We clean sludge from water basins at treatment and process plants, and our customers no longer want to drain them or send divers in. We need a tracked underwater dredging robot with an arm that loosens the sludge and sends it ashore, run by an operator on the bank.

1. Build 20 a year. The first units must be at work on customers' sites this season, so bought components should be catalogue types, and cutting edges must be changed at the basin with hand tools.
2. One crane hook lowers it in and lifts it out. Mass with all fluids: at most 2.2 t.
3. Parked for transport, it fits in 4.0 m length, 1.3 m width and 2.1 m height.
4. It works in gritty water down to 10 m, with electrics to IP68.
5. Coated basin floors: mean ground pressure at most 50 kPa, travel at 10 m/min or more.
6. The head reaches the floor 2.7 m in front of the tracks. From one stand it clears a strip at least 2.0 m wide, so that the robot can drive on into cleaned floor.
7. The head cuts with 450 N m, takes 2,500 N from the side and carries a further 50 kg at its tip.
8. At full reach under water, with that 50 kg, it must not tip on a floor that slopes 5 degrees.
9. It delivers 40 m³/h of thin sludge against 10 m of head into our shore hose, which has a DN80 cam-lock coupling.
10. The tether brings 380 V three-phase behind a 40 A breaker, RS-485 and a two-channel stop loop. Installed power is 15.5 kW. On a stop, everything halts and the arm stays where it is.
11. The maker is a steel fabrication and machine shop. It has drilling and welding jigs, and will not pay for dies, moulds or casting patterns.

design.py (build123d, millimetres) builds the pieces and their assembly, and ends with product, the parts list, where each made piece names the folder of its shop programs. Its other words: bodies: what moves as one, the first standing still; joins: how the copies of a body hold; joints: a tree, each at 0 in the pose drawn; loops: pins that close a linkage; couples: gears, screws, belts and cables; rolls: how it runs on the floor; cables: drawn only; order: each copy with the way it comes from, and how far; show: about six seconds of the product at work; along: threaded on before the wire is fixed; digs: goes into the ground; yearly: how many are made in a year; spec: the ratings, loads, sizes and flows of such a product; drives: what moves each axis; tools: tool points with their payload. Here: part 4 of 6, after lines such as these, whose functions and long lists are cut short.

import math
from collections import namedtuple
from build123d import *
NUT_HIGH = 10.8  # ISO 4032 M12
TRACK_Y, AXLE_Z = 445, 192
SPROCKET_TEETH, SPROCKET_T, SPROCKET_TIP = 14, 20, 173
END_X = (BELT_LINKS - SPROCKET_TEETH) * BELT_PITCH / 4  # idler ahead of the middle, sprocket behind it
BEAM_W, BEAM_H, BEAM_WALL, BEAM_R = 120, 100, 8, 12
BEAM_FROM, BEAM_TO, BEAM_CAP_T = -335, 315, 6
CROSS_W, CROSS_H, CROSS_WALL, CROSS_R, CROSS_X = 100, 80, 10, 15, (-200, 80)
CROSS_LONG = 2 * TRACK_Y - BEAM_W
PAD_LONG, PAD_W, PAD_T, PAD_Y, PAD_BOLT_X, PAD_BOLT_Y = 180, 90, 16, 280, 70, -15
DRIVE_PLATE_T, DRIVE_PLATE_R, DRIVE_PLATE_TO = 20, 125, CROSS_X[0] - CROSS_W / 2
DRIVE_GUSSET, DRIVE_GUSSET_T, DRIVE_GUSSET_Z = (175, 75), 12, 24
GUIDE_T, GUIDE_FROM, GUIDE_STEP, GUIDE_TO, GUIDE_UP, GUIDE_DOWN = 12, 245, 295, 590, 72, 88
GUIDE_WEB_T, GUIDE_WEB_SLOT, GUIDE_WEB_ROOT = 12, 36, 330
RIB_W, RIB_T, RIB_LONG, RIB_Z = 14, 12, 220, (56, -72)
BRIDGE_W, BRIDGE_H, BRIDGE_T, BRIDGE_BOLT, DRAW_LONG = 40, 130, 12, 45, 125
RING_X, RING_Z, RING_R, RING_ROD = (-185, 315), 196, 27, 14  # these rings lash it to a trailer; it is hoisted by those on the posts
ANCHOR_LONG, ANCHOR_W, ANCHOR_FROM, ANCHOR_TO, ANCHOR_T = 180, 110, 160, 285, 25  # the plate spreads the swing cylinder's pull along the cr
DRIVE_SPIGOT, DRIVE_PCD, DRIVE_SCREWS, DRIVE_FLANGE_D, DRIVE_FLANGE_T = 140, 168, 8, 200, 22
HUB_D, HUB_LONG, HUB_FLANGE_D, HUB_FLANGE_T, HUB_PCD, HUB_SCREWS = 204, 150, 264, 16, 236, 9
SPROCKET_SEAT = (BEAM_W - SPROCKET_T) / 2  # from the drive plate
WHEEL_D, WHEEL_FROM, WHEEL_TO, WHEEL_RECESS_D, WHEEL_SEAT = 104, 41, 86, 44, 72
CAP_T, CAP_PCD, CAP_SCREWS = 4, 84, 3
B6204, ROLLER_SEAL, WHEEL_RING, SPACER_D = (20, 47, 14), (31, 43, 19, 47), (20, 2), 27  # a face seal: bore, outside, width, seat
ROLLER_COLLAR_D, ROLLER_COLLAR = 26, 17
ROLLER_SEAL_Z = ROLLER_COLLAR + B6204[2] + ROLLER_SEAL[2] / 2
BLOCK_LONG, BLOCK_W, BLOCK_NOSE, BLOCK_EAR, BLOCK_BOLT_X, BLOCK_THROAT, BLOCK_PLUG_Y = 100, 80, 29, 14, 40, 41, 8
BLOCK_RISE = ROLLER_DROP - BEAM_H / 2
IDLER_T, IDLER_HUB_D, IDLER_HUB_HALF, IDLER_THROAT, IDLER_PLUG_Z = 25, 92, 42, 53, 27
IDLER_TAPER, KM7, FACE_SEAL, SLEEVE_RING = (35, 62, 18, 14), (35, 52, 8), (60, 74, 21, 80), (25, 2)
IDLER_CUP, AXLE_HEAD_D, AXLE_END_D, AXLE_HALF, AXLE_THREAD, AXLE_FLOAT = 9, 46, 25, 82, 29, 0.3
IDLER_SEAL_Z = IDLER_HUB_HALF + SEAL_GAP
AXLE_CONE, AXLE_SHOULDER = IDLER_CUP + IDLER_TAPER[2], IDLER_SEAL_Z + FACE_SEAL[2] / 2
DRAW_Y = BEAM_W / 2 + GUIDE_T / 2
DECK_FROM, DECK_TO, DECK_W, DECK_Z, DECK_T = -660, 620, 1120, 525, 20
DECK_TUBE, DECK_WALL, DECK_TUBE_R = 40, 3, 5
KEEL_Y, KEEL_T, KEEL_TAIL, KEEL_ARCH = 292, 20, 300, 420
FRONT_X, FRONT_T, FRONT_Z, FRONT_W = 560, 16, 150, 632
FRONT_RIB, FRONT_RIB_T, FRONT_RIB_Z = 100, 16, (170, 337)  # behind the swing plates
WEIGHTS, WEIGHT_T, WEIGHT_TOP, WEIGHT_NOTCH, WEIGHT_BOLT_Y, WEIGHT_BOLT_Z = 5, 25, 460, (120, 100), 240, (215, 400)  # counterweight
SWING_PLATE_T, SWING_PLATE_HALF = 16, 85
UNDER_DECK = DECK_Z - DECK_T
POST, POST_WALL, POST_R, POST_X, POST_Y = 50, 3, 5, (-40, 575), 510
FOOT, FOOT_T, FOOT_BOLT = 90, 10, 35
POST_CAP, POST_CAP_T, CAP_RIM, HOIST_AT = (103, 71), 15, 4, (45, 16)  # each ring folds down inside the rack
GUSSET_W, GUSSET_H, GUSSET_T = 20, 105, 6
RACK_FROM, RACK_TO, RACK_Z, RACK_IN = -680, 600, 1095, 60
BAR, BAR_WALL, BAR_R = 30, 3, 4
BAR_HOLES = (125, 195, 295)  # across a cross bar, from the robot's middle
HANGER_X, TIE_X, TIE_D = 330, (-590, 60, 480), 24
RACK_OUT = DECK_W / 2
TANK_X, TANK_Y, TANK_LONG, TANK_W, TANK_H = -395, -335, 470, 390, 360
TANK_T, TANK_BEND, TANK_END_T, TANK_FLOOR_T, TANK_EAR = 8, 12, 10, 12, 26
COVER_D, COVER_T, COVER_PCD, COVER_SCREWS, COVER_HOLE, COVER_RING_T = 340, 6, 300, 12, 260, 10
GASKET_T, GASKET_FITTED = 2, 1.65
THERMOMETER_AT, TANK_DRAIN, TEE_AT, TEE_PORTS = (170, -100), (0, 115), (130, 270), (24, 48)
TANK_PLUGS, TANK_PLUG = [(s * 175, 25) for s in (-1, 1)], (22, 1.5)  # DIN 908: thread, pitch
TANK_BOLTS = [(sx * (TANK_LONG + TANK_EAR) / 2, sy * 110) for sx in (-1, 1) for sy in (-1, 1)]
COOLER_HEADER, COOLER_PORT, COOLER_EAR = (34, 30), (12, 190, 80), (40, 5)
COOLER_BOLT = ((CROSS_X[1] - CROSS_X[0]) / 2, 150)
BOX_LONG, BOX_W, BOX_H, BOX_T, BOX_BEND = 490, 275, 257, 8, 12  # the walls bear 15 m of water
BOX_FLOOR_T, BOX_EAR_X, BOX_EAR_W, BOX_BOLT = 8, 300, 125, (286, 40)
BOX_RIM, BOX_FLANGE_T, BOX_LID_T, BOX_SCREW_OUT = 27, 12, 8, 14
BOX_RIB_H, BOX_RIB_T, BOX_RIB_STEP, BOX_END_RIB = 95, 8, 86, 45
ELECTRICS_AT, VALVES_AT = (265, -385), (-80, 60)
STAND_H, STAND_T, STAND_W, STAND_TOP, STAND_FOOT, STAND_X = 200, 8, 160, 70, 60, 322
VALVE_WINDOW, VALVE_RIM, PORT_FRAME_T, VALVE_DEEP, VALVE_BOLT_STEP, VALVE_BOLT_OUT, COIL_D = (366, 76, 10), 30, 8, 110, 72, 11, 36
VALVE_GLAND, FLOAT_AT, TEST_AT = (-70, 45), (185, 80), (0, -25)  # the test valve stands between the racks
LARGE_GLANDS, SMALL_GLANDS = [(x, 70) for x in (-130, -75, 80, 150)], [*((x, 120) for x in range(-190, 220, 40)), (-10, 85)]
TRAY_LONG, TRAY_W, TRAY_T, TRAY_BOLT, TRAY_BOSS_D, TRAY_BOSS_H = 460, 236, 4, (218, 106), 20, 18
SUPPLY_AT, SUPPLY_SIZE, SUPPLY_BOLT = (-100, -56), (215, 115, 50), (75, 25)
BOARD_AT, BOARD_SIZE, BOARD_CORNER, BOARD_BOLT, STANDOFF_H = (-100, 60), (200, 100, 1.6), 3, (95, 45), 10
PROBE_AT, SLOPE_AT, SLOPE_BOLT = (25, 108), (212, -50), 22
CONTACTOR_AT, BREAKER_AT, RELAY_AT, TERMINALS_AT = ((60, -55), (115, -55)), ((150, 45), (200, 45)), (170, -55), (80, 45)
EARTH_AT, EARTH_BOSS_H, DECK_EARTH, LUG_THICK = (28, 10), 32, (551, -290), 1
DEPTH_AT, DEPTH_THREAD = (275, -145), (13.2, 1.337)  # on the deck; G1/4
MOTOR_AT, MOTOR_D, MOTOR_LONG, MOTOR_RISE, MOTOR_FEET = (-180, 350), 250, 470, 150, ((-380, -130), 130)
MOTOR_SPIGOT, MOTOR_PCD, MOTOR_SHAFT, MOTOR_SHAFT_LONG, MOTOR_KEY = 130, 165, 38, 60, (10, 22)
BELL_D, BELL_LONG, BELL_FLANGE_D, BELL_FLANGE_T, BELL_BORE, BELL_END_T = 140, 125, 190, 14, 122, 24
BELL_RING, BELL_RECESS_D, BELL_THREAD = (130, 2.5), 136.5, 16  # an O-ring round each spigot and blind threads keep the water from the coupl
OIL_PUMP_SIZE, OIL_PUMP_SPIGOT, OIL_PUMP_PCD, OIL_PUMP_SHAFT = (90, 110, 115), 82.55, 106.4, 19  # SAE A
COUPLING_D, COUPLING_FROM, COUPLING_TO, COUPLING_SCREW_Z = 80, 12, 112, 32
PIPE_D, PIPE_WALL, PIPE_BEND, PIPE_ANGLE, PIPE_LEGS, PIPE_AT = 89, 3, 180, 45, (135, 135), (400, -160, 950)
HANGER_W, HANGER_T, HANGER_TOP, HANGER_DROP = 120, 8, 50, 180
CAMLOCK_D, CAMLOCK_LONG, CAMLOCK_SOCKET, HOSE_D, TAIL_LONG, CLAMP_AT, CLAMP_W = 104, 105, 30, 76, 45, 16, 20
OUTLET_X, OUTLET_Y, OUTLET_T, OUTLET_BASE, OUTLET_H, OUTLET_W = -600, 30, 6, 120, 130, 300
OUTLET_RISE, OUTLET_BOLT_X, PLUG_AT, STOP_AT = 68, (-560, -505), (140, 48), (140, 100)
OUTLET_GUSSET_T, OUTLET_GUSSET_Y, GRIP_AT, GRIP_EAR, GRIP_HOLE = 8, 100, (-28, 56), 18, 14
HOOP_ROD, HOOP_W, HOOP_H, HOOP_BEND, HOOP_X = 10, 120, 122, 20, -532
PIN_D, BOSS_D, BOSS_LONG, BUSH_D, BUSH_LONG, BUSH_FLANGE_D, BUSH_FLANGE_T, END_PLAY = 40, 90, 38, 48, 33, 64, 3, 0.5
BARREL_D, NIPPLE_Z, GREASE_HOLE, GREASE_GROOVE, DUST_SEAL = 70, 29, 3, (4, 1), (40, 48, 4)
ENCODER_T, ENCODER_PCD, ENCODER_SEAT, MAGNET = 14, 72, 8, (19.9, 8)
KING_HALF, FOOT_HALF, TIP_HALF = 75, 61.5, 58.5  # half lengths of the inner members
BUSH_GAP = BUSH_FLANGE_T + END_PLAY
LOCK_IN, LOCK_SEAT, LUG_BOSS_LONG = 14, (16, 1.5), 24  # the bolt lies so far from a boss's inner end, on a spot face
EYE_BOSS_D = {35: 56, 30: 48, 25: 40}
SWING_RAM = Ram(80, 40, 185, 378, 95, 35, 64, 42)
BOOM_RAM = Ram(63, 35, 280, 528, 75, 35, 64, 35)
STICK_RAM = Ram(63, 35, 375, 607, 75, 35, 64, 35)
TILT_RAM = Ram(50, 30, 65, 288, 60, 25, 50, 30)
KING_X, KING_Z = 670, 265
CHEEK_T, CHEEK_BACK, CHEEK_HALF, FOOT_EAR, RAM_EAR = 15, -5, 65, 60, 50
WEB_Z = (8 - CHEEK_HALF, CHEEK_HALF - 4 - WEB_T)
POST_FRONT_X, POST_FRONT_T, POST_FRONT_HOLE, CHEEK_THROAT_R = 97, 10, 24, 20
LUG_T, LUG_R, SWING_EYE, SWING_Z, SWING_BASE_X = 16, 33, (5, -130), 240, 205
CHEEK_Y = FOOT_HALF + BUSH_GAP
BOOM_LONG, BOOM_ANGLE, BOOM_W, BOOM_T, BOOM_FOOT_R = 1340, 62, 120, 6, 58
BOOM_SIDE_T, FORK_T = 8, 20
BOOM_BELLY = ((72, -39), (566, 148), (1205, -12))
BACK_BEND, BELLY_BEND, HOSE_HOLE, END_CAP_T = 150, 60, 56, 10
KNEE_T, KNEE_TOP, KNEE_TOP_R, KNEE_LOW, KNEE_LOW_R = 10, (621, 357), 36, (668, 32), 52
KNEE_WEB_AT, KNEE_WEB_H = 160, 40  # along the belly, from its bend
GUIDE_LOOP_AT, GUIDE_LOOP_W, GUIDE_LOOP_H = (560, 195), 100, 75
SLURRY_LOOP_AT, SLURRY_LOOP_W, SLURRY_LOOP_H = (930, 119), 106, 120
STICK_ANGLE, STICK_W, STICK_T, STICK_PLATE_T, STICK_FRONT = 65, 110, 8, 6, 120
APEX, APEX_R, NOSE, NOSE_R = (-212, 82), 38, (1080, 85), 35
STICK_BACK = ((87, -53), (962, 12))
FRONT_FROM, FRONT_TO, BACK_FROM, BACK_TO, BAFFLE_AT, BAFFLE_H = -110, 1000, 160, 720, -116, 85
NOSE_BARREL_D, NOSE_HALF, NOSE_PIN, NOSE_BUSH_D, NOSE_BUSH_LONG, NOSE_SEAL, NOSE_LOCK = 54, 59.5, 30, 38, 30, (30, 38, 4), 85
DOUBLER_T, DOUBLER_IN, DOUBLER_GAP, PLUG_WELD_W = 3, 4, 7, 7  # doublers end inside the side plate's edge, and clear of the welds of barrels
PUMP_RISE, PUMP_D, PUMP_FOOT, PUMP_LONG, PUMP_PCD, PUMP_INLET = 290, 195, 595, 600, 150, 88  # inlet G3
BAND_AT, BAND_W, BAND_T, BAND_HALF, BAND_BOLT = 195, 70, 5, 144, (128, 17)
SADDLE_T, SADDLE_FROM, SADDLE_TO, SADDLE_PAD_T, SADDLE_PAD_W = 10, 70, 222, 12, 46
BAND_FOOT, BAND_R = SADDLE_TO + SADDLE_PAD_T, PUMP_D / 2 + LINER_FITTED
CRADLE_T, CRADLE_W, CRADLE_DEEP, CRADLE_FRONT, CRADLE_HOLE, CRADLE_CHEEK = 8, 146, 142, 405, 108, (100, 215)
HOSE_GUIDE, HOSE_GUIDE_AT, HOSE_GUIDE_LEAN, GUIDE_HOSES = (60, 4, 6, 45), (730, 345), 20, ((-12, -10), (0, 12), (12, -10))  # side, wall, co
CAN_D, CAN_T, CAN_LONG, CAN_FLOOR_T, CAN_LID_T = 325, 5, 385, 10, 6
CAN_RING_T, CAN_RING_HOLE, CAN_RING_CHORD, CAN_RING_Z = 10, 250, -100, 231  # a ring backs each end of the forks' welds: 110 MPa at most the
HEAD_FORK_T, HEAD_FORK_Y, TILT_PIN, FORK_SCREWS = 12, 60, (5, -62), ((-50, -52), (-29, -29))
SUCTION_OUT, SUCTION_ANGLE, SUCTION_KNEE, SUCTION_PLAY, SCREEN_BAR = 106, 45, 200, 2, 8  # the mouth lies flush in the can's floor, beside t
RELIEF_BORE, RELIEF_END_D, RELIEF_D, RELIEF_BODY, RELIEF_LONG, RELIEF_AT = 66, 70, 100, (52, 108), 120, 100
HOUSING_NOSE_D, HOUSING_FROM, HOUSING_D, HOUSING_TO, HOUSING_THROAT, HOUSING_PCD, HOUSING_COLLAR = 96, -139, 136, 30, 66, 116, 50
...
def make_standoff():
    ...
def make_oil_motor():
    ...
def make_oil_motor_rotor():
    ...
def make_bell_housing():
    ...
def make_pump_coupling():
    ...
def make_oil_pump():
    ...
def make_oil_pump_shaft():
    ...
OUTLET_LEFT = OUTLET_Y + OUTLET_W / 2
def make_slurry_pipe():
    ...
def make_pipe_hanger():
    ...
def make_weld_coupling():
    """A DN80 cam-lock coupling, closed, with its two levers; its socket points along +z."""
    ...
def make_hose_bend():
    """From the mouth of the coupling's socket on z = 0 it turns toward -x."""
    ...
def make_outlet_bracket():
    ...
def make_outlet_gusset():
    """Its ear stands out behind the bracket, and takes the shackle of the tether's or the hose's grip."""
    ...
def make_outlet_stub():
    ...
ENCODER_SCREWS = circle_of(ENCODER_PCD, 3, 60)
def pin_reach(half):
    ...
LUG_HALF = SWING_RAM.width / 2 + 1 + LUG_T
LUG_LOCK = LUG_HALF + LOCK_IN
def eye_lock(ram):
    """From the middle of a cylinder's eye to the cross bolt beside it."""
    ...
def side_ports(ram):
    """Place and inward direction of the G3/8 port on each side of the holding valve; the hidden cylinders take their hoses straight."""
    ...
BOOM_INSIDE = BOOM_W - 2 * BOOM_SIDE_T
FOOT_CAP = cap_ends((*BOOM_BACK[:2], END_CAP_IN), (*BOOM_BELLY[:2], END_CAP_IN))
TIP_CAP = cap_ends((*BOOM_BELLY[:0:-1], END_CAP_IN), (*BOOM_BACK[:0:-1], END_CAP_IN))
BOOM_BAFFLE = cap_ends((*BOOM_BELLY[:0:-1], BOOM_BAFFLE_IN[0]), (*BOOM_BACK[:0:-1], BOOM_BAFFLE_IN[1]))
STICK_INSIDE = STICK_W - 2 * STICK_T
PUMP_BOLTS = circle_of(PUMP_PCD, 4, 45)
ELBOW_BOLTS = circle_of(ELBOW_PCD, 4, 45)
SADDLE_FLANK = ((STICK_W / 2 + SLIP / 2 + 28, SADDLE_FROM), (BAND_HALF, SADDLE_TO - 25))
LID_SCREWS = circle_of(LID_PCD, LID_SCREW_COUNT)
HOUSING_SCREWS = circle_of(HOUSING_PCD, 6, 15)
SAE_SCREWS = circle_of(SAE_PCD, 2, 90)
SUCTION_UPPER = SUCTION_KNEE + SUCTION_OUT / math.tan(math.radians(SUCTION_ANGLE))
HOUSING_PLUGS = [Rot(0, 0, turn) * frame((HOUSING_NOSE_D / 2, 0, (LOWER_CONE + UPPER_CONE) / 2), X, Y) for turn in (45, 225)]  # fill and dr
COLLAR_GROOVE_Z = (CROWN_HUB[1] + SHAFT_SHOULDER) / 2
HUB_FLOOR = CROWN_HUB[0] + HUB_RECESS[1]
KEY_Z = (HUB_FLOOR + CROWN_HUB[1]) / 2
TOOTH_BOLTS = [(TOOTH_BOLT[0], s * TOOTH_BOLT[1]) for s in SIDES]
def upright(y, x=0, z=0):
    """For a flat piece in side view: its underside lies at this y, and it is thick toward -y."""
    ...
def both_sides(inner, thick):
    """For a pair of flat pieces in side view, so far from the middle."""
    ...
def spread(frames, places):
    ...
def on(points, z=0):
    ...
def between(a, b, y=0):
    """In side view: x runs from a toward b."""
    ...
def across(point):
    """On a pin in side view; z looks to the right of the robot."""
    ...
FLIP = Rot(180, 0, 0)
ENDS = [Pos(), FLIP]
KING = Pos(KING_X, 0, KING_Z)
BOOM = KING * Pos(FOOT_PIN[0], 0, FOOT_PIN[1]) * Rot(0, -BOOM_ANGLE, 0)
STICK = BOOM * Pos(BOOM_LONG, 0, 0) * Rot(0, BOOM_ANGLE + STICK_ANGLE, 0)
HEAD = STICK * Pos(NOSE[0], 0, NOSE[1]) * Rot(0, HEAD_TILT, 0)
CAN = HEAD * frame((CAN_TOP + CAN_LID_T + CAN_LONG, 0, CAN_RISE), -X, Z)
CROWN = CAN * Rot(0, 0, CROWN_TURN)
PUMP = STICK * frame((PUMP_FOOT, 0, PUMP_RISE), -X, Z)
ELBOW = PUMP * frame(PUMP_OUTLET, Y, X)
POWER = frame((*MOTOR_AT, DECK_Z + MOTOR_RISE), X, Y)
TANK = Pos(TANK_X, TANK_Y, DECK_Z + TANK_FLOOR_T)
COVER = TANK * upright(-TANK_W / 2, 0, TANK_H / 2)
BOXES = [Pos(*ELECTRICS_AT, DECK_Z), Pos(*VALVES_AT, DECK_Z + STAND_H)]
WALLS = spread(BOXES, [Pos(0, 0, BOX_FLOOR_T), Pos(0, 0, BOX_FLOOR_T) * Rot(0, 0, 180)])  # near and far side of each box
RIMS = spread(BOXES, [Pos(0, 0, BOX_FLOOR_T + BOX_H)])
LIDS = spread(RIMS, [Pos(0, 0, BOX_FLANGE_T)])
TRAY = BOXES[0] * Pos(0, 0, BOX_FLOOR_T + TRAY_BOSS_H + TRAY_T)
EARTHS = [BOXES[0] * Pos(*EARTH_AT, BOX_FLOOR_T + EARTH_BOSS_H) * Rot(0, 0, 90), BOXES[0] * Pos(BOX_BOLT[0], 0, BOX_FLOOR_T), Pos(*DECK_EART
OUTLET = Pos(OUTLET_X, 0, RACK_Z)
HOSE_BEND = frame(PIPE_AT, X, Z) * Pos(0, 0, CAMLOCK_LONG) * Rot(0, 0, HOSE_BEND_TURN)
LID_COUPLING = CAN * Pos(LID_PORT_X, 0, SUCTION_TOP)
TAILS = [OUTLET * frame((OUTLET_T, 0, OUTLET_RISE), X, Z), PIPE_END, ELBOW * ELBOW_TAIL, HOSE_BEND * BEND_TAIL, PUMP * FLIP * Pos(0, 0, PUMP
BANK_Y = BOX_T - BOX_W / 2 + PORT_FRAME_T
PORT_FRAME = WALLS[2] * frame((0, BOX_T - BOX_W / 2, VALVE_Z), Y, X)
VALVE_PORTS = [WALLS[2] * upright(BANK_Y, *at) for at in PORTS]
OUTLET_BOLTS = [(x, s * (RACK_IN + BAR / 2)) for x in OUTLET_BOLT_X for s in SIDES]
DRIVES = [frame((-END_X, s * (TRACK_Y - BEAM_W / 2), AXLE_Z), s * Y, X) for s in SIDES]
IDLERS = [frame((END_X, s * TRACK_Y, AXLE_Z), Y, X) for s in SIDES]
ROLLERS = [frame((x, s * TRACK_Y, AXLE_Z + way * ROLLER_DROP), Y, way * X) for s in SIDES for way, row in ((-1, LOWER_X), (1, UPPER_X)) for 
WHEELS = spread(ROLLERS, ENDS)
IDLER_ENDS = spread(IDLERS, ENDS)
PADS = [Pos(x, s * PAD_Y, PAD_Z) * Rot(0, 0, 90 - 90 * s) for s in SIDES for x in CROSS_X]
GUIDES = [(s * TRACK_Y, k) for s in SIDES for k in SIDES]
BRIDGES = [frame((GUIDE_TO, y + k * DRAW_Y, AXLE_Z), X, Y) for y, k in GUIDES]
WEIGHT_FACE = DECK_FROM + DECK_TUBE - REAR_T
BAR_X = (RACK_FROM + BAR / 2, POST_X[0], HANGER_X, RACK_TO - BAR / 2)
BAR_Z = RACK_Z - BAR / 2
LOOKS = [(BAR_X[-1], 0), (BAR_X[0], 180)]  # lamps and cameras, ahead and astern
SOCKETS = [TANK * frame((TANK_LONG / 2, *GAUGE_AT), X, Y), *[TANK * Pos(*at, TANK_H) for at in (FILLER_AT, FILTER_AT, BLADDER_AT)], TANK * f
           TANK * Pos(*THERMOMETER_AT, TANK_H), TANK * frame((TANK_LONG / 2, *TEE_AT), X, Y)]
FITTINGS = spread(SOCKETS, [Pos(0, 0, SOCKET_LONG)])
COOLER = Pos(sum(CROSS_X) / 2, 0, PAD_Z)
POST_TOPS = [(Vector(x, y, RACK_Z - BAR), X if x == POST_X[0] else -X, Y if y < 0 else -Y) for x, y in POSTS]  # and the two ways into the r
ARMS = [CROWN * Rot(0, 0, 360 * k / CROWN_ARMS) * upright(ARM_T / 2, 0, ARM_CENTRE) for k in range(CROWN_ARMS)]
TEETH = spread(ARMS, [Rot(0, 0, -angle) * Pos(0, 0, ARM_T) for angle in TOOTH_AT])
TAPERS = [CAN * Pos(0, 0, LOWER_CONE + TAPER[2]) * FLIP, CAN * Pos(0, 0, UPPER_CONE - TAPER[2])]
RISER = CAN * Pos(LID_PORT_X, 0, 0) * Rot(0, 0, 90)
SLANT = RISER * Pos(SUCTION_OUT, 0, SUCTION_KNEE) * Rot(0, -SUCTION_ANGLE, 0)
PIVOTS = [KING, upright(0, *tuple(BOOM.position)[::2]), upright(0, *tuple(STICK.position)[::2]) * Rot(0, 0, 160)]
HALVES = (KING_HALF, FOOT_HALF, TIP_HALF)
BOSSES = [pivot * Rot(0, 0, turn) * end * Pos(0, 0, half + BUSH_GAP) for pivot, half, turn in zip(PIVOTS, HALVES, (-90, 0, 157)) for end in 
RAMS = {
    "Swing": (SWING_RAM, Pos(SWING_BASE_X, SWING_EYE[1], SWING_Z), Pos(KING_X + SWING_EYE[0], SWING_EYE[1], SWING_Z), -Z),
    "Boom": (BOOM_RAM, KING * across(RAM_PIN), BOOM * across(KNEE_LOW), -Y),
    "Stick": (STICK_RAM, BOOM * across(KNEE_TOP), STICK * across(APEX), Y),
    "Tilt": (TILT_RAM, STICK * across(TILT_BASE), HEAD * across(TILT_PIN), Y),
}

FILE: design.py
def ram_frame(name, end):
    """At the barrel's pin (1) or the rod's (2)."""
    _, base, eye, pin = RAMS[name]
    way = (eye.position - base.position).normalized()
    return frame(RAMS[name][end].position, way.cross(pin), way)


RAM_PORTS = [ram_frame(name, 1) * frame(place, -way, way.cross(back)) for name, back in (("Boom", Z), ("Stick", X)) for place, way in side_ports(RAMS[name][0])]

# Headed pins: their frames, where x looks to the cross bolt's head; their size; and the bolt's place along them
PINS = {name: ([place * Rot(0, 0, turn) for place, turn in places], pin, lock) for name, places, pin, lock in (
    ("Swing pin", ((RAMS["Swing"][1], 90), (RAMS["Swing"][2], -90)), SWING_RAM.pin, LUG_LOCK),
    ("Long pin", ((RAMS["Boom"][1], -90), (RAMS["Boom"][2], -90), (RAMS["Stick"][1], 135)), BOOM_RAM.pin, eye_lock(BOOM_RAM)),
    ("Apex pin", ((RAMS["Stick"][2], 135),), STICK_RAM.pin, eye_lock(STICK_RAM)),
    ("Base pin", ((RAMS["Tilt"][1], -90),), TILT_RAM.pin, eye_lock(TILT_RAM)),
    ("Rod pin", ((RAMS["Tilt"][2], -90),), TILT_RAM.pin, eye_lock(TILT_RAM)),
    ("Nose pin", ((HEAD * across((0, 0)), 180),), NOSE_PIN, NOSE_LOCK))}
LUG_Z = (SWING_Z - LUG_HALF, SWING_Z + LUG_HALF - LUG_T)
NOSE_PIVOT = STICK * across(NOSE) * Rot(0, 0, 90)
STICK_REAR = between(*STICK_BACK)
GUIDE = STICK * Pos(HOSE_GUIDE_AT[0], -(CRADLE_W + HOSE_GUIDE[0]) / 2, HOSE_GUIDE_AT[1]) * Rot(0, HOSE_GUIDE_LEAN, 0) * frame((-HOSE_GUIDE[3] / 2, 0, 0), X, Z)
FLANK_LOW, FLANK_HIGH = (Vector(*p) for p in SADDLE_FLANK)
FLANK = frame((FLANK_LOW + FLANK_HIGH) / 2, Z.cross(FLANK_HIGH - FLANK_LOW), FLANK_HIGH - FLANK_LOW)

def cap_frame(ends):
    return BOOM * between(*ends) * Pos(math.dist(*ends) / 2, 0, -END_CAP_T / 2)


AT = {
    # chassis
    "Side beam": [frame((BEAM_FROM, s * TRACK_Y, AXLE_Z), X, Y) for s in SIDES],
    "Beam cap": [frame((x, s * TRACK_Y, AXLE_Z), X, Y) for s in SIDES for x in (BEAM_FROM - BEAM_CAP_T, BEAM_TO)],
    "Cross beam": [frame((x, -CROSS_LONG / 2, AXLE_Z), Y, -X) for x in CROSS_X],
    "Chassis pad": PADS,
    "Drive plate": spread(DRIVES, [Pos(0, 0, -DRIVE_PLATE_T)]),
    "Drive gusset": [Pos(DRIVE_PLATE_TO, s * (CROSS_LONG / 2 - DRIVE_PLATE_T), AXLE_Z + k * DRIVE_GUSSET_Z) * Rot(90 - 90 * s, 0, 0) * Pos(0, 0, -DRIVE_GUSSET_T / 2) for s in SIDES for k in SIDES],
    "Guide plate": spread([Pos(0, s * TRACK_Y, AXLE_Z) for s in SIDES], both_sides(BEAM_W / 2, GUIDE_T)),
    "Guide web": [Pos(0, s * TRACK_Y, AXLE_Z + z) for s in SIDES for z in (-BEAM_H / 2 - GUIDE_WEB_T, BEAM_H / 2)],
    "Guide rib": [frame((GUIDE_TO - RIB_LONG - 10, y + k * (BEAM_W / 2 + GUIDE_T + RIB_W / 2), AXLE_Z + z), X, Y) for y, k in GUIDES for z in RIB_Z],
    "Lifting ring": [frame((x, s * (TRACK_Y + BEAM_W / 2 + out), RING_Z), s * Y, -s * X) for s in SIDES for x, out in zip(RING_X, (0, GUIDE_T))],
    "Anchor plate": [frame((CROSS_X[1] + CROSS_W / 2, SWING_EYE[1], (ANCHOR_FROM + ANCHOR_TO) / 2), X, Y)],
    "Anchor lug": [Pos(SWING_BASE_X, SWING_EYE[1], z) for z in LUG_Z],
    # running gear
    "Rubber track": [Pos(0, s * TRACK_Y, AXLE_Z) for s in SIDES],
    "Travel motor": DRIVES,
    "Travel hub": DRIVES,
    "Drive screw": spread(DRIVES, spread(on(circle_of(DRIVE_PCD, DRIVE_SCREWS, 22.5), -DRIVE_PLATE_T), [FLIP])),
    "Sprocket": spread(DRIVES, [Pos(0, 0, SPROCKET_SEAT)]),
    "Sprocket screw": spread(DRIVES, on(circle_of(HUB_PCD, HUB_SCREWS), SPROCKET_SEAT + SPROCKET_T)),
    "Roller block": ROLLERS,
    "Roller shaft": ROLLERS,
    "Roller outer ring": spread(WHEELS, [Pos(0, 0, ROLLER_COLLAR)]),
    "Roller inner ring": spread(WHEELS, [Pos(0, 0, ROLLER_COLLAR)]),
    "Roller seal": spread(WHEELS, [Pos(0, 0, ROLLER_SEAL_Z) * FLIP]),
    "Roller seal ring": spread(WHEELS, [Pos(0, 0, ROLLER_SEAL_Z)]),
    "Roller spacer": WHEELS,
    "Wheel ring": spread(WHEELS, [Pos(0, 0, WHEEL_FLOOR + ring_recess(WHEEL_RING)[1] / 2)]),
    "Roller wheel": WHEELS,
    "Wheel bolt": spread(WHEELS, [Pos(0, 0, WHEEL_SEAT)]),
    "Roller cap": spread(WHEELS, [Pos(0, 0, WHEEL_TO)]),
    "Cap screw": spread(WHEELS, on(CAP_BOLTS, WHEEL_TO + CAP_T)),
    "Roller screw": spread(ROLLERS, [upright(BLOCK_RISE - BLOCK_EAR, s * BLOCK_BOLT_X) for s in SIDES]),
    "Idler hub": IDLERS,
    "Idler disc": spread(IDLERS, [Pos(0, 0, -IDLER_T / 2)]),
    "Idler axle": IDLERS,
    "Idler outer ring": spread(IDLER_ENDS, [Pos(0, 0, IDLER_CUP)]),
    "Idler inner ring": spread(IDLER_ENDS, [Pos(0, 0, IDLER_CUP)]),
    "Idler nut": spread(IDLERS, [Pos(0, 0, AXLE_CONE)]),
    "Idler seal": spread(IDLER_ENDS, [Pos(0, 0, IDLER_SEAL_Z) * FLIP]),
    "Idler seal ring": spread(IDLER_ENDS, [Pos(0, 0, IDLER_SEAL_Z)]),
    "Sleeve ring": spread(IDLER_ENDS, [Pos(0, 0, AXLE_SHOULDER + ring_recess(SLEEVE_RING)[1] / 2)]),
    "Idler sleeve": IDLER_ENDS,
    "Oil plug": [*spread(ROLLERS, [frame((BLOCK_NOSE, BLOCK_PLUG_Y, 0), X, Y)]), *spread(IDLERS, [frame((IDLER_HUB_D / 2, 0, IDLER_PLUG_Z), X, Y)]), *spread([CAN], HOUSING_PLUGS)],
    "Draw bridge": BRIDGES,
    "Bridge screw": spread(BRIDGES, on(BRIDGE_BOLTS, BRIDGE_T)),
    "Draw screw": [frame((END_X - AXLE_END_D // 2 + DRAW_LONG, y + k * DRAW_Y, AXLE_Z), X, Y) for y, k in GUIDES],
    "Draw nut": [bridge * Pos(0, 0, BRIDGE_T + k * NUT_HIGH) for k in range(2) for bridge in BRIDGES],  # the second locks the first
    # deck
    "Deck plate": [Pos(0, 0, UNDER_DECK)],
    "Deck rail": [frame((DECK_FROM, s * (DECK_W - DECK_TUBE) / 2, UNDER_DECK - DECK_TUBE / 2), X, Y) for s in SIDES],
    "Deck end": [frame((x, DECK_TUBE - DECK_W / 2, UNDER_DECK - DECK_TUBE / 2), Y, -X) for x in (DECK_FROM + DECK_TUBE / 2, DECK_TO - DECK_TUBE / 2)],
    "Keel": both_sides(KEEL_Y, KEEL_T),
    "Keel foot": spread(PADS, [Pos(0, 0, PAD_T)]),
    "Front plate": [frame((FRONT_X, 0, 0), X, Y)],
    "Front rib": [Pos(FRONT_X - FRONT_RIB / 2, 0, z) for z in FRONT_RIB_Z],
    "Rear plate": [frame((WEIGHT_FACE, 0, 0), X, Y)],
    "Counterweight": [frame((WEIGHT_FACE - (k + 1) * WEIGHT_T, 0, 0), X, Y) for k in range(WEIGHTS)],
    "Weight bolt": [frame((WEIGHT_FACE - WEIGHTS * WEIGHT_T, y, z), -X, Y) for y, z in WEIGHT_BOLTS],
    "Swing plate": [KING * Pos(0, 0, z) for z in (-KING_HALF - BUSH_GAP - SWING_PLATE_T, KING_HALF + BUSH_GAP)],
    "Deck bolt": spread(PADS, [Pos(s * PAD_BOLT_X, PAD_BOLT_Y, 0) * FLIP for s in SIDES]),
    # racks
    "Post foot": on(POSTS, DECK_Z),
    "Post": on(POSTS, DECK_Z + FOOT_T),
    "Post gusset": spread(on(POSTS, DECK_Z + FOOT_T), [Rot(0, 0, 90 * k) * upright(GUSSET_T / 2, POST / 2) for k in range(4)]),
    "Post cap": [frame(top - Z * POST_CAP_T / 2, along_rack.cross(inward), along_rack) * Pos(0, 0, -POST_CAP_T / 2) for top, along_rack, inward in POST_TOPS],
    "Hoist ring": [frame(top + along_rack * HOIST_AT[0] + inward * HOIST_AT[1], Z, Z.cross(along_rack)) for top, along_rack, inward in POST_TOPS],
    "Outer bar": [frame((RACK_FROM, s * (RACK_OUT - BAR / 2), BAR_Z), X, Y) for s in SIDES],
    "Right inner bar": [frame((RACK_FROM, -RACK_IN - BAR / 2, BAR_Z), X, Y)],
    "Left inner bar": [frame((RACK_FROM, RACK_IN + BAR / 2, BAR_Z), X, Y)],
    "Cross bar": [frame((x, s * (RACK_IN + BAR), BAR_Z), s * Y, -s * X) for s in SIDES for x in BAR_X],
    "Foot screw": spread(on(POSTS, DECK_Z + FOOT_T), on(FOOT_BOLTS)),
    "Rack tie": [frame((x, 0, BAR_Z), Y, X) for x in TIE_X],
    "Tie screw": [frame((x, s * (RACK_IN + BAR_WALL), BAR_Z), s * Y, X) for s in SIDES for x in TIE_X],
    # tank
    "Tank floor": [TANK * Pos(0, 0, -TANK_FLOOR_T)],
    "Tank shell": [TANK * upright(TANK_INSIDE / 2)],
    "Tank front": [TANK * upright(-TANK_INSIDE / 2)],
    "Tank back": [TANK * upright(TANK_W / 2)],
    "Cover ring": [COVER],
    "Tank socket": SOCKETS,
    "Cover gasket": [COVER * Pos(0, 0, COVER_RING_T)],
    "Tank cover": [COVER * Pos(0, 0, COVER_RING_T + GASKET_FITTED)],
    "Cover screw": spread([COVER], on(COVER_BOLTS, COVER_RING_T + GASKET_FITTED + COVER_T)),
    "Tank screw": spread([TANK], on(TANK_BOLTS)),
    "Oil gauge": FITTINGS[0:1],
    "Filler plug": FITTINGS[1:2],
    "Return filter": FITTINGS[2:3],
    "Compensator": FITTINGS[3:4],
    "Suction union": FITTINGS[4:5],
    "Oil thermometer": FITTINGS[5:6],
    "Drain tee": FITTINGS[6:7],
    "Oil cooler": [COOLER],
    "Cooler screw": spread([COOLER], on(corners_of(*COOLER_BOLT), COOLER_EAR[1])),
    "Drain plug": [*[TANK * upright(-TANK_W / 2, *at) for at in TANK_PLUGS], TANK * Pos(*TANK_DRAIN, -TANK_FLOOR_T) * FLIP],
    # sealed boxes
    "Box floor": BOXES,
    "Box wall": [WALLS[0], WALLS[3]],
    "Gland wall": [WALLS[1]],
    "Port wall": [WALLS[2]],
    "Box flange": RIMS,
    "Box rib": spread(RIMS[:1], [Rot(0, 0, turn) * upright(y + BOX_RIB_T / 2, out) for turn, out, row in
                                 [(a, BOX_W / 2, [(k + 0.5) * BOX_RIB_STEP for k in range(-3, 3)]) for a in (90, 270)] + [(a, BOX_LONG / 2, (-BOX_END_RIB, BOX_END_RIB)) for a in (0, 180)] for y in row]),
    "Lid ring": LIDS,
    "Box lid": LIDS,
    "Lid screw": spread(LIDS, on(LID_BOLTS, BOX_LID_T)),
    "Test valve": spread(LIDS, [Pos(*TEST_AT, BOX_LID_T)]),
    "Box screw": spread(BOXES, on(corners_of(*BOX_BOLT), BOX_FLOOR_T)),
    "Valve stand": [Pos(*VALVES_AT, DECK_Z) * Rot(0, 0, turn) * upright(STAND_W / 2) for turn in (0, 180)],
    "Stand screw": on(about(VALVES_AT, STAND_BOLTS), DECK_Z + STAND_T),
    "Port frame": [PORT_FRAME],
    "Valve ring": [PORT_FRAME * Pos(0, 0, PORT_FRAME_T)],
    "Valve bank": [WALLS[2] * Pos(0, BANK_Y, 0)],
    "Valve screw": [WALLS[2] * upright(-BOX_W / 2, *at) for at in VALVE_BOLTS],
    "Port adaptor": VALVE_PORTS + RAM_PORTS,
    "Hose elbow": VALVE_PORTS + RAM_PORTS,
    "Large gland": [*[WALLS[1] * upright(-BOX_W / 2, *at) for at in LARGE_GLANDS], WALLS[2] * frame((BOX_LONG / 2, *VALVE_GLAND), X, Y)],
    "Small gland": [WALLS[1] * upright(-BOX_W / 2, *at) for at in SMALL_GLANDS],
    "Tray boss": [*spread(BOXES[:1], on(corners_of(*TRAY_BOLT), BOX_FLOOR_T)), BOXES[1] * Pos(*FLOAT_AT, BOX_FLOOR_T)],
    "Float switch": [BOXES[1] * Pos(*FLOAT_AT, BOX_FLOOR_T + TRAY_BOSS_H)],
    "Earth boss": [BOXES[0] * Pos(*EARTH_AT, BOX_FLOOR_T)],
    "Earth lug": EARTHS,
    "Earth screw": spread(EARTHS, [Pos(0, 0, LUG_THICK)]),
    "Depth sensor": [Pos(*DEPTH_AT, DECK_Z)],
    "Tray": [TRAY * Pos(0, 0, -TRAY_T)],
    "Tray screw": spread([TRAY], on(corners_of(*TRAY_BOLT))),
    "Power supply": [TRAY * Pos(*SUPPLY_AT)],
    "Supply screw": spread([TRAY], spread(on(about(SUPPLY_AT, corners_of(*SUPPLY_BOLT)), -TRAY_T), [FLIP])),
    "Contactor": spread([TRAY], on(CONTACTOR_AT)),
    "Motor breaker": spread([TRAY], on(BREAKER_AT)),
    "Safety relay": [TRAY * Pos(*RELAY_AT)],
    "Terminal block": [TRAY * Pos(*TERMINALS_AT)],
    "Leak probe": [TRAY * Pos(*PROBE_AT)],
    "Inclinometer": [TRAY * Pos(*SLOPE_AT)],
    "Module screw": spread([TRAY], on(MODULE_SCREWS, 5)),
    "Standoff": spread([TRAY], on(about(BOARD_AT, corners_of(*BOARD_BOLT)))),
    "Control board": [TRAY * Pos(*BOARD_AT, STANDOFF_H)],
    "Board screw": spread([TRAY], on(about(BOARD_AT, corners_of(*BOARD_BOLT)), STANDOFF_H + BOARD_SIZE[2])),
    # power unit
    "Oil motor": [POWER],
    "Oil motor rotor": [POWER],
    "Pump coupling": [POWER],
    "Coupling screw": [POWER * frame((MOTOR_KEY[1] + 16, 0, COUPLING_SCREW_Z), X, Y)],
    "Bell housing": [POWER],
    "Bell ring": [POWER * Pos(0, 0, RING_RECESS[1] / 2)],
    "Oil pump ring": [POWER * Pos(0, 0, BELL_LONG - RING_RECESS[1] / 2)],
    "Bell screw": spread([POWER], on(circle_of(MOTOR_PCD, 4, 45), BELL_FLANGE_T)),
    "Oil pump": [POWER],
    "Oil pump shaft": [POWER],
    "Oil pump screw": spread([POWER], on(circle_of(OIL_PUMP_PCD, 2), BELL_LONG + 12)),
    "Motor screw": on(about(MOTOR_AT, MOTOR_BOLTS), DECK_Z + 18),
    # slurry line on the body, outlet, lamps
    "Slurry pipe": [Pos(*PIPE_AT)],
    "Pipe hanger": [upright(PIPE_AT[1] + HANGER_W / 2, HANGER_X, RACK_Z - BAR)],
    # the levers of the outlet's coupling stand above and below it: the lower one opens between the racks, behind their last tie
    "Weld coupling": [frame(PIPE_AT, X, Z), OUTLET * frame((0, 0, OUTLET_RISE), -X, Z), LID_COUPLING * Rot(0, 0, 90)],
    "Hose bend": [HOSE_BEND],
    "Outlet bracket": [upright(OUTLET_LEFT, 0, RACK_Z)],
    "Outlet gusset": [OUTLET * upright(s * OUTLET_GUSSET_Y + OUTLET_GUSSET_T / 2) for s in SIDES],
    "Outlet stub": TAILS[:2],
    "Outlet hose end": TAILS[0:2],
    "Discharge hose end": TAILS[2:4],
    "Suction hose end": TAILS[4:6],
    "Hose clamp": spread(TAILS, [Pos(0, 0, CLAMP_AT)]),
    "Hose hoop": [Pos(HOOP_X, 0, RACK_Z + OUTLET_T) * Rot(0, 0, 90)],
    "Outlet screw": spread(on(OUTLET_BOLTS, RACK_Z - BAR_WALL), [FLIP]),
    "Outlet nut": on(OUTLET_BOLTS, RACK_Z + OUTLET_T),
    "Tether socket": [OUTLET * frame((0, *PLUG_AT), -X, Y)],
    "Socket nut": [OUTLET * frame((OUTLET_T, *PLUG_AT), X, Y)],
    "Stop button": [OUTLET * frame((0, *STOP_AT), -X, Y)],
    "Stop nut": [OUTLET * frame((OUTLET_T, *STOP_AT), X, Y)],
    "Lamp": [Pos(x, BAR_HOLES[1], RACK_Z - BAR) * Rot(0, 0, turn) for x, turn in LOOKS],
    "Camera": [Pos(x, BAR_HOLES[2], RACK_Z - BAR) * Rot(0, 0, turn) for x, turn in LOOKS],
    "Lamp screw": [Pos(x, y, RACK_Z - BAR + BAR_WALL) for x, _ in LOOKS for y in BAR_HOLES[1:]],
    "Hanger screw": [Pos(HANGER_X, -y, RACK_Z - BAR + BAR_WALL) for y in BAR_HOLES[:2]],
    # main pivots
    "Pivot boss": BOSSES,
    "Pivot bush": BOSSES,
    "Dust seal": spread(BOSSES, [Pos(0, 0, BOSS_LONG - 0.5) * FLIP]),
    "Grease nipple": [*spread(BOSSES, [frame((BOSS_D / 2, 0, NIPPLE_Z), X, Y)]), NOSE_PIVOT * frame((NOSE_BARREL_D / 2, 0, 0), X, Y)],
    "King barrel": PIVOTS[0:1],
    "Foot barrel": PIVOTS[1:2],
    "Tip barrel": PIVOTS[2:3],
    "King pin": PIVOTS[0:1],
    "Foot pin": PIVOTS[1:2],
    "Tip pin": PIVOTS[2:3],
    "Cross bolt": spread(PIVOTS, [frame((BARREL_D / 2, 0, 0), X, Y)]),
    "Magnet": [pivot * Pos(0, 0, pin_reach(half) - MAGNET[1]) for pivot, half in zip(PIVOTS, HALVES)],
    "Encoder": spread(BOSSES[::2], [Pos(0, 0, BOSS_LONG)]),
    "Encoder screw": spread(BOSSES[::2], on(ENCODER_SCREWS, BOSS_LONG + ENCODER_SEAT)),
    # cylinders and their pins
    **{f"{name} cylinder {part}": [ram_frame(name, end)] for name in RAMS for part, end in (("barrel", 1), ("rod", 2))},
    "Long boss": spread(PINS["Long pin"][0], ENDS),
    "Short boss": spread(PINS["Apex pin"][0], ENDS),
    "Base boss": spread(PINS["Base pin"][0], ENDS),
    "Rod boss": spread(PINS["Rod pin"][0], ENDS),
    "Nose boss": spread(PINS["Nose pin"][0], ENDS),
    "Lug boss": PINS["Swing pin"][0],
    **{name: places for name, (places, _, _) in PINS.items()},
    "Lock bolt": [place * frame((EYE_BOSS_D[pin] / 2 - LOCK_SEAT[1], 0, lock), X, Y) for places, pin, lock in PINS.values() for place in places],
    # swing post
    "Post cheek": spread([KING], both_sides(CHEEK_Y, CHEEK_T)),
    "Post web": [KING * Pos(0, 0, z) for z in WEB_Z],
    "Post front": [KING * frame((POST_FRONT_X, 0, 0), X, Y)],
    "Post lug": [Pos(KING_X, 0, z) for z in LUG_Z],
    # boom
    "Boom side": spread([BOOM], both_sides(BOOM_INSIDE / 2, BOOM_SIDE_T)),
    "Boom back": [BOOM * upright(BOOM_INSIDE / 2)],
    "Boom belly": [BOOM * upright(BOOM_INSIDE / 2)],
    "Foot cap": [cap_frame(FOOT_CAP)],
    "Tip cap": [cap_frame(TIP_CAP)],
    "Boom baffle": [cap_frame(BOOM_BAFFLE)],
    "Knee plate": spread([BOOM], both_sides(BOOM_W / 2, KNEE_T)),
    "Knee web": [BOOM * between(*BOOM_BELLY[1:]) * frame((KNEE_WEB_AT, 0, -KNEE_WEB_H / 2), -X, Z)],
    "Fork plate": spread([BOOM], both_sides(BOOM_W / 2, FORK_T)),
    "Slurry loop": [BOOM * upright(BOOM_W / 2, *SLURRY_LOOP_AT) * Rot(0, 0, 90) * FLIP],
    "Hose loop": [BOOM * upright(-BOOM_W / 2 - KNEE_T, *GUIDE_LOOP_AT) * Rot(0, 0, 90)],
    # stick
    "Stick side": spread([STICK], both_sides(STICK_INSIDE / 2, STICK_T)),
    "Heel doubler": spread([STICK], both_sides(STICK_W / 2, DOUBLER_T)),
    "Nose doubler": spread([STICK], both_sides(STICK_W / 2, DOUBLER_T)),
    "Stick front": [STICK * Pos((FRONT_FROM + FRONT_TO) / 2, 0, STICK_FRONT - STICK_PLATE_T)],
    "Stick back": [STICK * STICK_REAR * Pos((BACK_FROM + BACK_TO) / 2 - STICK_BACK[0][0], 0, 0)],
    "Stick baffle": [STICK * frame((BAFFLE_AT, 0, STICK_FRONT - BAFFLE_H / 2), X, Z)],
    "Nose barrel": [NOSE_PIVOT],
    "Nose bush": spread([NOSE_PIVOT], spread(ENDS, [Pos(0, 0, NOSE_HALF - NOSE_SEAL[2] - 1 - NOSE_BUSH_LONG)])),
    "Nose seal": spread([NOSE_PIVOT], spread(ENDS, [Pos(0, 0, NOSE_HALF - 0.5 - NOSE_SEAL[2])])),  # lips outward: spent grease passes them, and the water presses them shut
    "Saddle": [STICK * frame((u, 0, 0), X, Y) for u in (BAND_AT, BAND_AT + BAND_W - SADDLE_T)],
    "Saddle cheek": [STICK * frame((BAND_AT + BAND_W / 2, 0, 0), s * X, s * Y) * FLANK for s in SIDES],
    "Saddle pad": [STICK * Pos(BAND_AT + BAND_W / 2, 0, SADDLE_TO) * Rot(0, 0, turn) * Pos(0, BAND_HALF - SADDLE_PAD_W / 2, 0) for turn in (0, 180)],
    "Cradle": [STICK * upright(CRADLE_W / 2)],
    "Pump seat": [PUMP * Pos(0, 0, -CRADLE_T)],
    "Cradle cheek": spread([STICK], both_sides(STICK_W / 2, CRADLE_T)),
    "Hose guide": [GUIDE],
    "Slurry pump": [PUMP],
    "Pump screw": spread([PUMP], spread(on(PUMP_BOLTS, -CRADLE_T), [FLIP])),
    "Pump tail": [PUMP * FLIP],
    "Band liner": [STICK * frame((BAND_AT, 0, PUMP_RISE), X, Y)],
    "Pump band": [STICK * frame((BAND_AT, 0, 0), X, Y)],
    "Band screw": [STICK * Pos(BAND_AT + BAND_W / 2 + u, y, BAND_FOOT + BAND_T) for y, u in corners_of(*BAND_BOLT)],
    "Discharge elbow": [ELBOW],
    "Elbow screw": spread([ELBOW], on(ELBOW_BOLTS, 12)),
    # head
    "Can": [CAN],
    "Can floor": [CAN],
    "Can ring": [CAN * Pos(0, 0, CAN_RING_Z)],

    "Mouth ring": [CAN * Pos(0, 0, CAN_LONG - CAN_RING_T)],
    "Head fork": spread([HEAD], both_sides(HEAD_FORK_Y, HEAD_FORK_T)),
    "Fork screw": [HEAD * frame((u, s * (HEAD_FORK_Y + HEAD_FORK_T), v), s * Y, X) for s in SIDES for u, v in FORK_SCREWS],
    "Can lid": [CAN * Pos(0, 0, CAN_LONG)],
    "Suction riser": [RISER * Pos(SUCTION_OUT, 0, 0)],
    "Suction slant": [SLANT],
    "Relief valve": [SLANT * frame((0, 0, RELIEF_AT), -Y, Z)],
    "Suction stub": [RISER * Pos(0, 0, SUCTION_UPPER)],
    "Suction screen": [RISER * Pos(SUCTION_OUT, 0, 0)],
    "Suction tail": TAILS[5:6],
    "Can screw": spread([CAN], on(LID_SCREWS, CAN_LONG + CAN_LID_T)),
    "Bearing housing": [CAN],
    "Housing collar": [CAN],
    "Housing screw": spread([CAN], spread(on(HOUSING_SCREWS, -HOUSING_COLLAR), [FLIP])),
    "Taper cup": TAPERS,
    "Taper cone": TAPERS,
    "Cutter seal": [CAN * Pos(0, 0, CUTTER_SEAL_Z)],
    "Cutter seal ring": [CAN * Pos(0, 0, CUTTER_SEAL_Z) * FLIP],
    "Seal collar": [CAN],
    "Collar ring": [CAN * Pos(0, 0, COLLAR_GROOVE_Z)],
    "Cutter shaft": [CROWN],
    "Lock nut": [CAN * Pos(0, 0, LOWER_CONE) * FLIP],
    "Motor ring": [CAN * Pos(0, 0, HOUSING_TO - RING_RECESS[1] / 2)],
    "Cutter motor": [CAN],
    "Cutter motor shaft": [CROWN],
    "Cutter motor screw": spread([CAN], on(SAE_SCREWS, HOUSING_TO + SAE_FLANGE_T)),
    "Crown key": [CROWN * frame((CROWN_SEAT / 2 - KEYWAY_DEEP, 0, KEY_Z), X, Z)],
    "Crown hub": [CROWN],
    "Crown arm": ARMS,
    "Crown ring": [CROWN * Pos(0, 0, CROWN_RING_Z)],
    "Crown keeper": [CAN * Pos(0, 0, HUB_FLOOR - KEEPER_T)],
    "Keeper bolt": [CAN * Pos(0, 0, HUB_FLOOR - KEEPER_T) * FLIP],
    "Tooth": TEETH,
    "Tooth screw": spread(TEETH, on(TOOTH_BOLTS, TOOTH_T)),
}

SCREWS = {  # standard, thread, length; all in stainless A4-80, set with medium thread locker
    "Drive screw": ("ISO4762", 10, 35), "Sprocket screw": ("ISO4762", 10, 35), "Cap screw": ("ISO7380", 5, 12), "Roller screw": ("ISO4762", 8, 25), "Bridge screw": ("ISO4762", 6, 25),
    "Deck bolt": ("ISO4762", 16, 35), "Foot screw": ("ISO4762", 8, 25), "Tie screw": ("ISO4762", 10, 20), "Cover screw": ("ISO4017", 8, 16), "Tank screw": ("ISO4762", 10, 25),
    "Lid screw": ("ISO4017", 8, 20), "Box screw": ("ISO4762", 8, 20), "Stand screw": ("ISO4762", 10, 20), "Valve screw": ("ISO4762", 8, 30), "Tray screw": ("ISO4762", 6, 12),
    "Supply screw": ("ISO4762", 4, 8), "Module screw": ("ISO4762", 4, 10), "Board screw": ("ISO4762", 3, 6), "Bell screw": ("ISO4762", 10, 30), "Oil pump screw": ("ISO4762", 10, 25),
    "Motor screw": ("ISO4762", 12, 30), "Outlet screw": ("ISO4762", 8, 20), "Lamp screw": ("ISO4762", 8, 16), "Hanger screw": ("ISO4762", 8, 12), "Cross bolt": ("ISO4762", 10, 45),
    "Encoder screw": ("ISO4762", 5, 16), "Keeper bolt": ("ISO4017", 12, 25), "Pump screw": ("ISO4762", 10, 25), "Band screw": ("ISO4762", 10, 20), "Elbow screw": ("ISO4762", 10, 25),
    "Can screw": ("ISO4017", 8, 16), "Housing screw": ("ISO4762", 10, 75), "Cutter motor screw": ("ISO4762", 12, 30), "Tooth screw": ("ISO4762", 10, 25), "Coupling screw": ("ISO4026", 8, 16),
    "Earth screw": ("ISO4762", 6, 8), "Weight bolt": ("ISO4017", 16, 150), "Fork screw": ("ISO4017", 10, 12), "Lock bolt": ("ISO4762", 8, 25), "Cooler screw": ("ISO4762", 6, 12),
}


def copies(name, piece=None):
    piece = piece or make_screw(*SCREWS[name])
    return [place * piece for place in AT[name]]


if __name__ == "__main__":
    assembly = Compound(children=[
        *copies("Side beam", make_side_beam()),  # Side beam
        *copies("Beam cap", make_beam_cap()),  # Beam cap
        *copies("Cross beam", make_cross_beam()),  # Cross beam
        *copies("Chassis pad", make_chassis_pad()),  # Chassis pad
        *copies("Drive plate", make_drive_plate()),  # Drive plate
        *copies("Drive gusset", make_drive_gusset()),  # Drive gusset
        *copies("Guide plate", make_guide_plate()),  # Guide plate
        *copies("Guide web", make_guide_web()),  # Guide web
        *copies("Guide rib", make_guide_rib()),  # Guide rib
        *copies("Lifting ring", make_lifting_ring()),  # Lifting ring
        *copies("Anchor plate", make_anchor_plate()),  # Anchor plate
        *copies("Anchor lug", make_anchor_lug()),  # Anchor lug
        *copies("Rubber track", make_rubber_track()),  # Rubber track
        *copies("Travel motor", make_travel_motor()),  # Travel motor
        *copies("Travel hub", make_travel_hub()),  # Travel hub
        *copies("Drive screw"),  # Drive screw
        *copies("Sprocket", make_sprocket()),  # Sprocket
        *copies("Sprocket screw"),  # Sprocket screw
        *copies("Roller block", make_roller_block()),  # Roller block
        *copies("Roller shaft", make_roller_shaft()),  # Roller shaft
        *copies("Roller outer ring", make_outer_ring(B6204)),  # Roller outer ring
        *copies("Roller inner ring", make_inner_ring(B6204)),  # Roller inner ring
        *copies("Roller seal", make_face_seal(ROLLER_SEAL)),  # Roller seal
        *copies("Roller seal ring", make_face_seal(ROLLER_SEAL)),  # Roller seal ring
        *copies("Roller spacer", make_roller_spacer()),  # Roller spacer
        *copies("Wheel ring", make_o_ring(WHEEL_RING)),  # Wheel ring
        *copies("Roller wheel", make_roller_wheel()),  # Roller wheel
        *copies("Wheel bolt", make_wheel_bolt()),  # Wheel bolt
        *copies("Roller cap", make_roller_cap()),  # Roller cap
        *copies("Cap screw"),  # Cap screw
        *copies("Roller screw"),  # Roller screw
        *copies("Idler hub", make_idler_hub()),  # Idler hub
        *copies("Idler disc", make_idler_disc()),  # Idler disc
        *copies("Idler axle", make_idler_axle()),  # Idler axle
        *copies("Idler outer ring", make_taper_cup(IDLER_TAPER)),  # Idler outer ring
        *copies("Idler inner ring", make_taper_cone(IDLER_TAPER)),  # Idler inner ring
        *copies("Idler nut", make_lock_nut(KM7)),  # Idler nut
        *copies("Idler seal", make_face_seal(FACE_SEAL)),  # Idler seal
        *copies("Idler seal ring", make_face_seal(FACE_SEAL)),  # Idler seal ring
        *copies("Sleeve ring", make_o_ring(SLEEVE_RING)),  # Sleeve ring
        *copies("Idler sleeve", make_idler_sleeve()),  # Idler sleeve
        *copies("Oil plug", make_oil_plug()),  # Oil plug
        *copies("Draw bridge", make_draw_bridge()),  # Draw bridge
        *copies("Bridge screw"),  # Bridge screw
        *copies("Draw screw", make_draw_screw()),  # Draw screw
        *copies("Draw nut", make_draw_nut()),  # Draw nut
        *copies("Deck plate", make_deck_plate()),  # Deck plate
        *copies("Deck rail", make_deck_rail()),  # Deck rail
        *copies("Deck end", make_deck_end()),  # Deck end
        *copies("Keel", make_keel()),  # Keel
        *copies("Keel foot", make_keel_foot()),  # Keel foot
        *copies("Front plate", make_front_plate()),  # Front plate
        *copies("Front rib", make_front_rib()),  # Front rib
        *copies("Rear plate", make_rear_plate()),  # Rear plate
        *copies("Counterweight", make_counterweight()),  # Counterweight
        *copies("Weight bolt"),  # Weight bolt
        *copies("Swing plate", make_swing_plate()),  # Swing plate
        *copies("Deck bolt"),  # Deck bolt
        *copies("Post foot", make_post_foot()),  # Post foot
        *copies("Post", make_post()),  # Post
        *copies("Post gusset", make_post_gusset()),  # Post gusset
        *copies("Post cap", make_post_cap()),  # Post cap
        *copies("Hoist ring", make_lifting_ring()),  # Hoist ring
        *copies("Outer bar", make_outer_bar()),  # Outer bar
        *copies("Right inner bar", make_right_inner_bar()),  # Right inner bar
        *copies("Left inner bar", make_left_inner_bar()),  # Left inner bar
        *copies("Cross bar", make_cross_bar()),  # Cross bar
        *copies("Foot screw"),  # Foot screw
        *copies("Rack tie", make_rack_tie()),  # Rack tie
        *copies("Tie screw"),  # Tie screw
        *copies("Tank floor", make_tank_floor()),  # Tank floor
        *copies("Tank shell", make_tank_shell()),  # Tank shell
        *copies("Tank front", make_tank_front()),  # Tank front
        *copies("Tank back", make_tank_back()),  # Tank back
        *copies("Cover ring", make_cover_ring()),  # Cover ring
        *copies("Tank socket", make_tank_socket()),  # Tank socket
        *copies("Cover gasket", make_cover_gasket()),  # Cover gasket
        *copies("Tank cover", make_tank_cover()),  # Tank cover
        *copies("Cover screw"),  # Cover screw
        *copies("Tank screw"),  # Tank screw
        *copies("Oil gauge", make_oil_gauge()),  # Oil gauge
        *copies("Filler plug", make_filler_plug()),  # Filler plug
        *copies("Return filter", make_return_filter()),  # Return filter
        *copies("Compensator", make_compensator()),  # Compensator
        *copies("Suction union", make_suction_union()),  # Suction union
        *copies("Oil thermometer", make_oil_thermometer()),  # Oil thermometer
        *copies("Drain tee", make_drain_tee()),  # Drain tee
        *copies("Oil cooler", make_oil_cooler()),  # Oil cooler
        *copies("Cooler screw"),  # Cooler screw
        *copies("Drain plug", make_drain_plug()),  # Drain plug
        *copies("Box floor", make_box_floor()),  # Box floor
        *copies("Box wall", make_box_wall()),  # Box wall
        *copies("Gland wall", make_gland_wall()),  # Gland wall
        *copies("Port wall", make_port_wall()),  # Port wall
        *copies("Box flange", make_box_flange()),  # Box flange
        *copies("Box rib", make_box_rib()),  # Box rib
        *copies("Lid ring", make_cord_ring(LID_RING)),  # Lid ring
        *copies("Box lid", make_box_lid()),  # Box lid
        *copies("Lid screw"),  # Lid screw
        *copies("Test valve", make_test_valve()),  # Test valve
        *copies("Box screw"),  # Box screw
        *copies("Valve stand", make_valve_stand()),  # Valve stand
        *copies("Stand screw"),  # Stand screw
        *copies("Port frame", make_port_frame()),  # Port frame
        *copies("Valve ring", make_cord_ring(VALVE_RING)),  # Valve ring
        *copies("Valve bank", make_valve_bank()),  # Valve bank
        *copies("Valve screw"),  # Valve screw
        *copies("Port adaptor", make_port_adaptor()),  # Port adaptor
        *copies("Hose elbow", make_hose_elbow()),  # Hose elbow
        *copies("Large gland", make_large_gland()),  # Large gland
        *copies("Small gland", make_small_gland()),  # Small gland
        *copies("Tray boss", make_tray_boss()),  # Tray boss
        *copies("Float switch", make_float_switch()),  # Float switch
        *copies("Earth boss", make_earth_boss()),  # Earth boss
        *copies("Earth lug", make_earth_lug()),  # Earth lug
        *copies("Earth screw"),  # Earth screw
        *copies("Depth sensor", make_depth_sensor()),  # Depth sensor
        *copies("Tray", make_tray()),  # Tray
        *copies("Tray screw"),  # Tray screw
        *copies("Power supply", make_power_supply()),  # Power supply
        *copies("Supply screw"),  # Supply screw
        *copies("Contactor", make_contactor()),  # Contactor
        *copies("Motor breaker", make_motor_breaker()),  # Motor breaker
        *copies("Safety relay", make_safety_relay()),  # Safety relay
        *copies("Terminal block", make_terminal_block()),  # Terminal block
        *copies("Leak probe", make_leak_probe()),  # Leak probe
        *copies("Inclinometer", make_inclinometer()),  # Inclinometer
        *copies("Module screw"),  # Module screw
        *copies("Standoff", make_standoff()),  # Standoff
        *copies("Control board", make_control_board()),  # Control board
        *copies("Board screw"),  # Board screw
        *copies("Oil motor", make_oil_motor()),  # Oil motor
        *copies("Oil motor rotor", make_oil_motor_rotor()),  # Oil motor rotor
        *copies("Pump coupling", make_pump_coupling()),  # Pump coupling
        *copies("Coupling screw"),  # Coupling screw
        *copies("Bell housing", make_bell_housing()),  # Bell housing
        *copies("Bell ring", make_o_ring(BELL_RING)),  # Bell ring
        *copies("Oil pump ring", make_o_ring(MOTOR_RING)),  # Oil pump ring
        *copies("Bell screw"),  # Bell screw
        *copies("Oil pump", make_oil_pump()),  # Oil pump
        *copies("Oil pump shaft", make_oil_pump_shaft()),  # Oil pump shaft
        *copies("Oil pump screw"),  # Oil pump screw
        *copies("Motor screw"),  # Motor screw
        *copies("Slurry pipe", make_slurry_pipe()),  # Slurry pipe
        *copies("Pipe hanger", make_pipe_hanger()),  # Pipe hanger
        *copies("Weld coupling", make_weld_coupling()),  # Weld coupling
        *copies("Hose bend", make_hose_bend()),  # Hose bend
        *copies("Outlet bracket", make_outlet_bracket()),  # Outlet bracket
        *copies("Outlet gusset", make_outlet_gusset()),  # Outlet gusset
        *copies("Outlet stub", make_outlet_stub()),  # Outlet stub
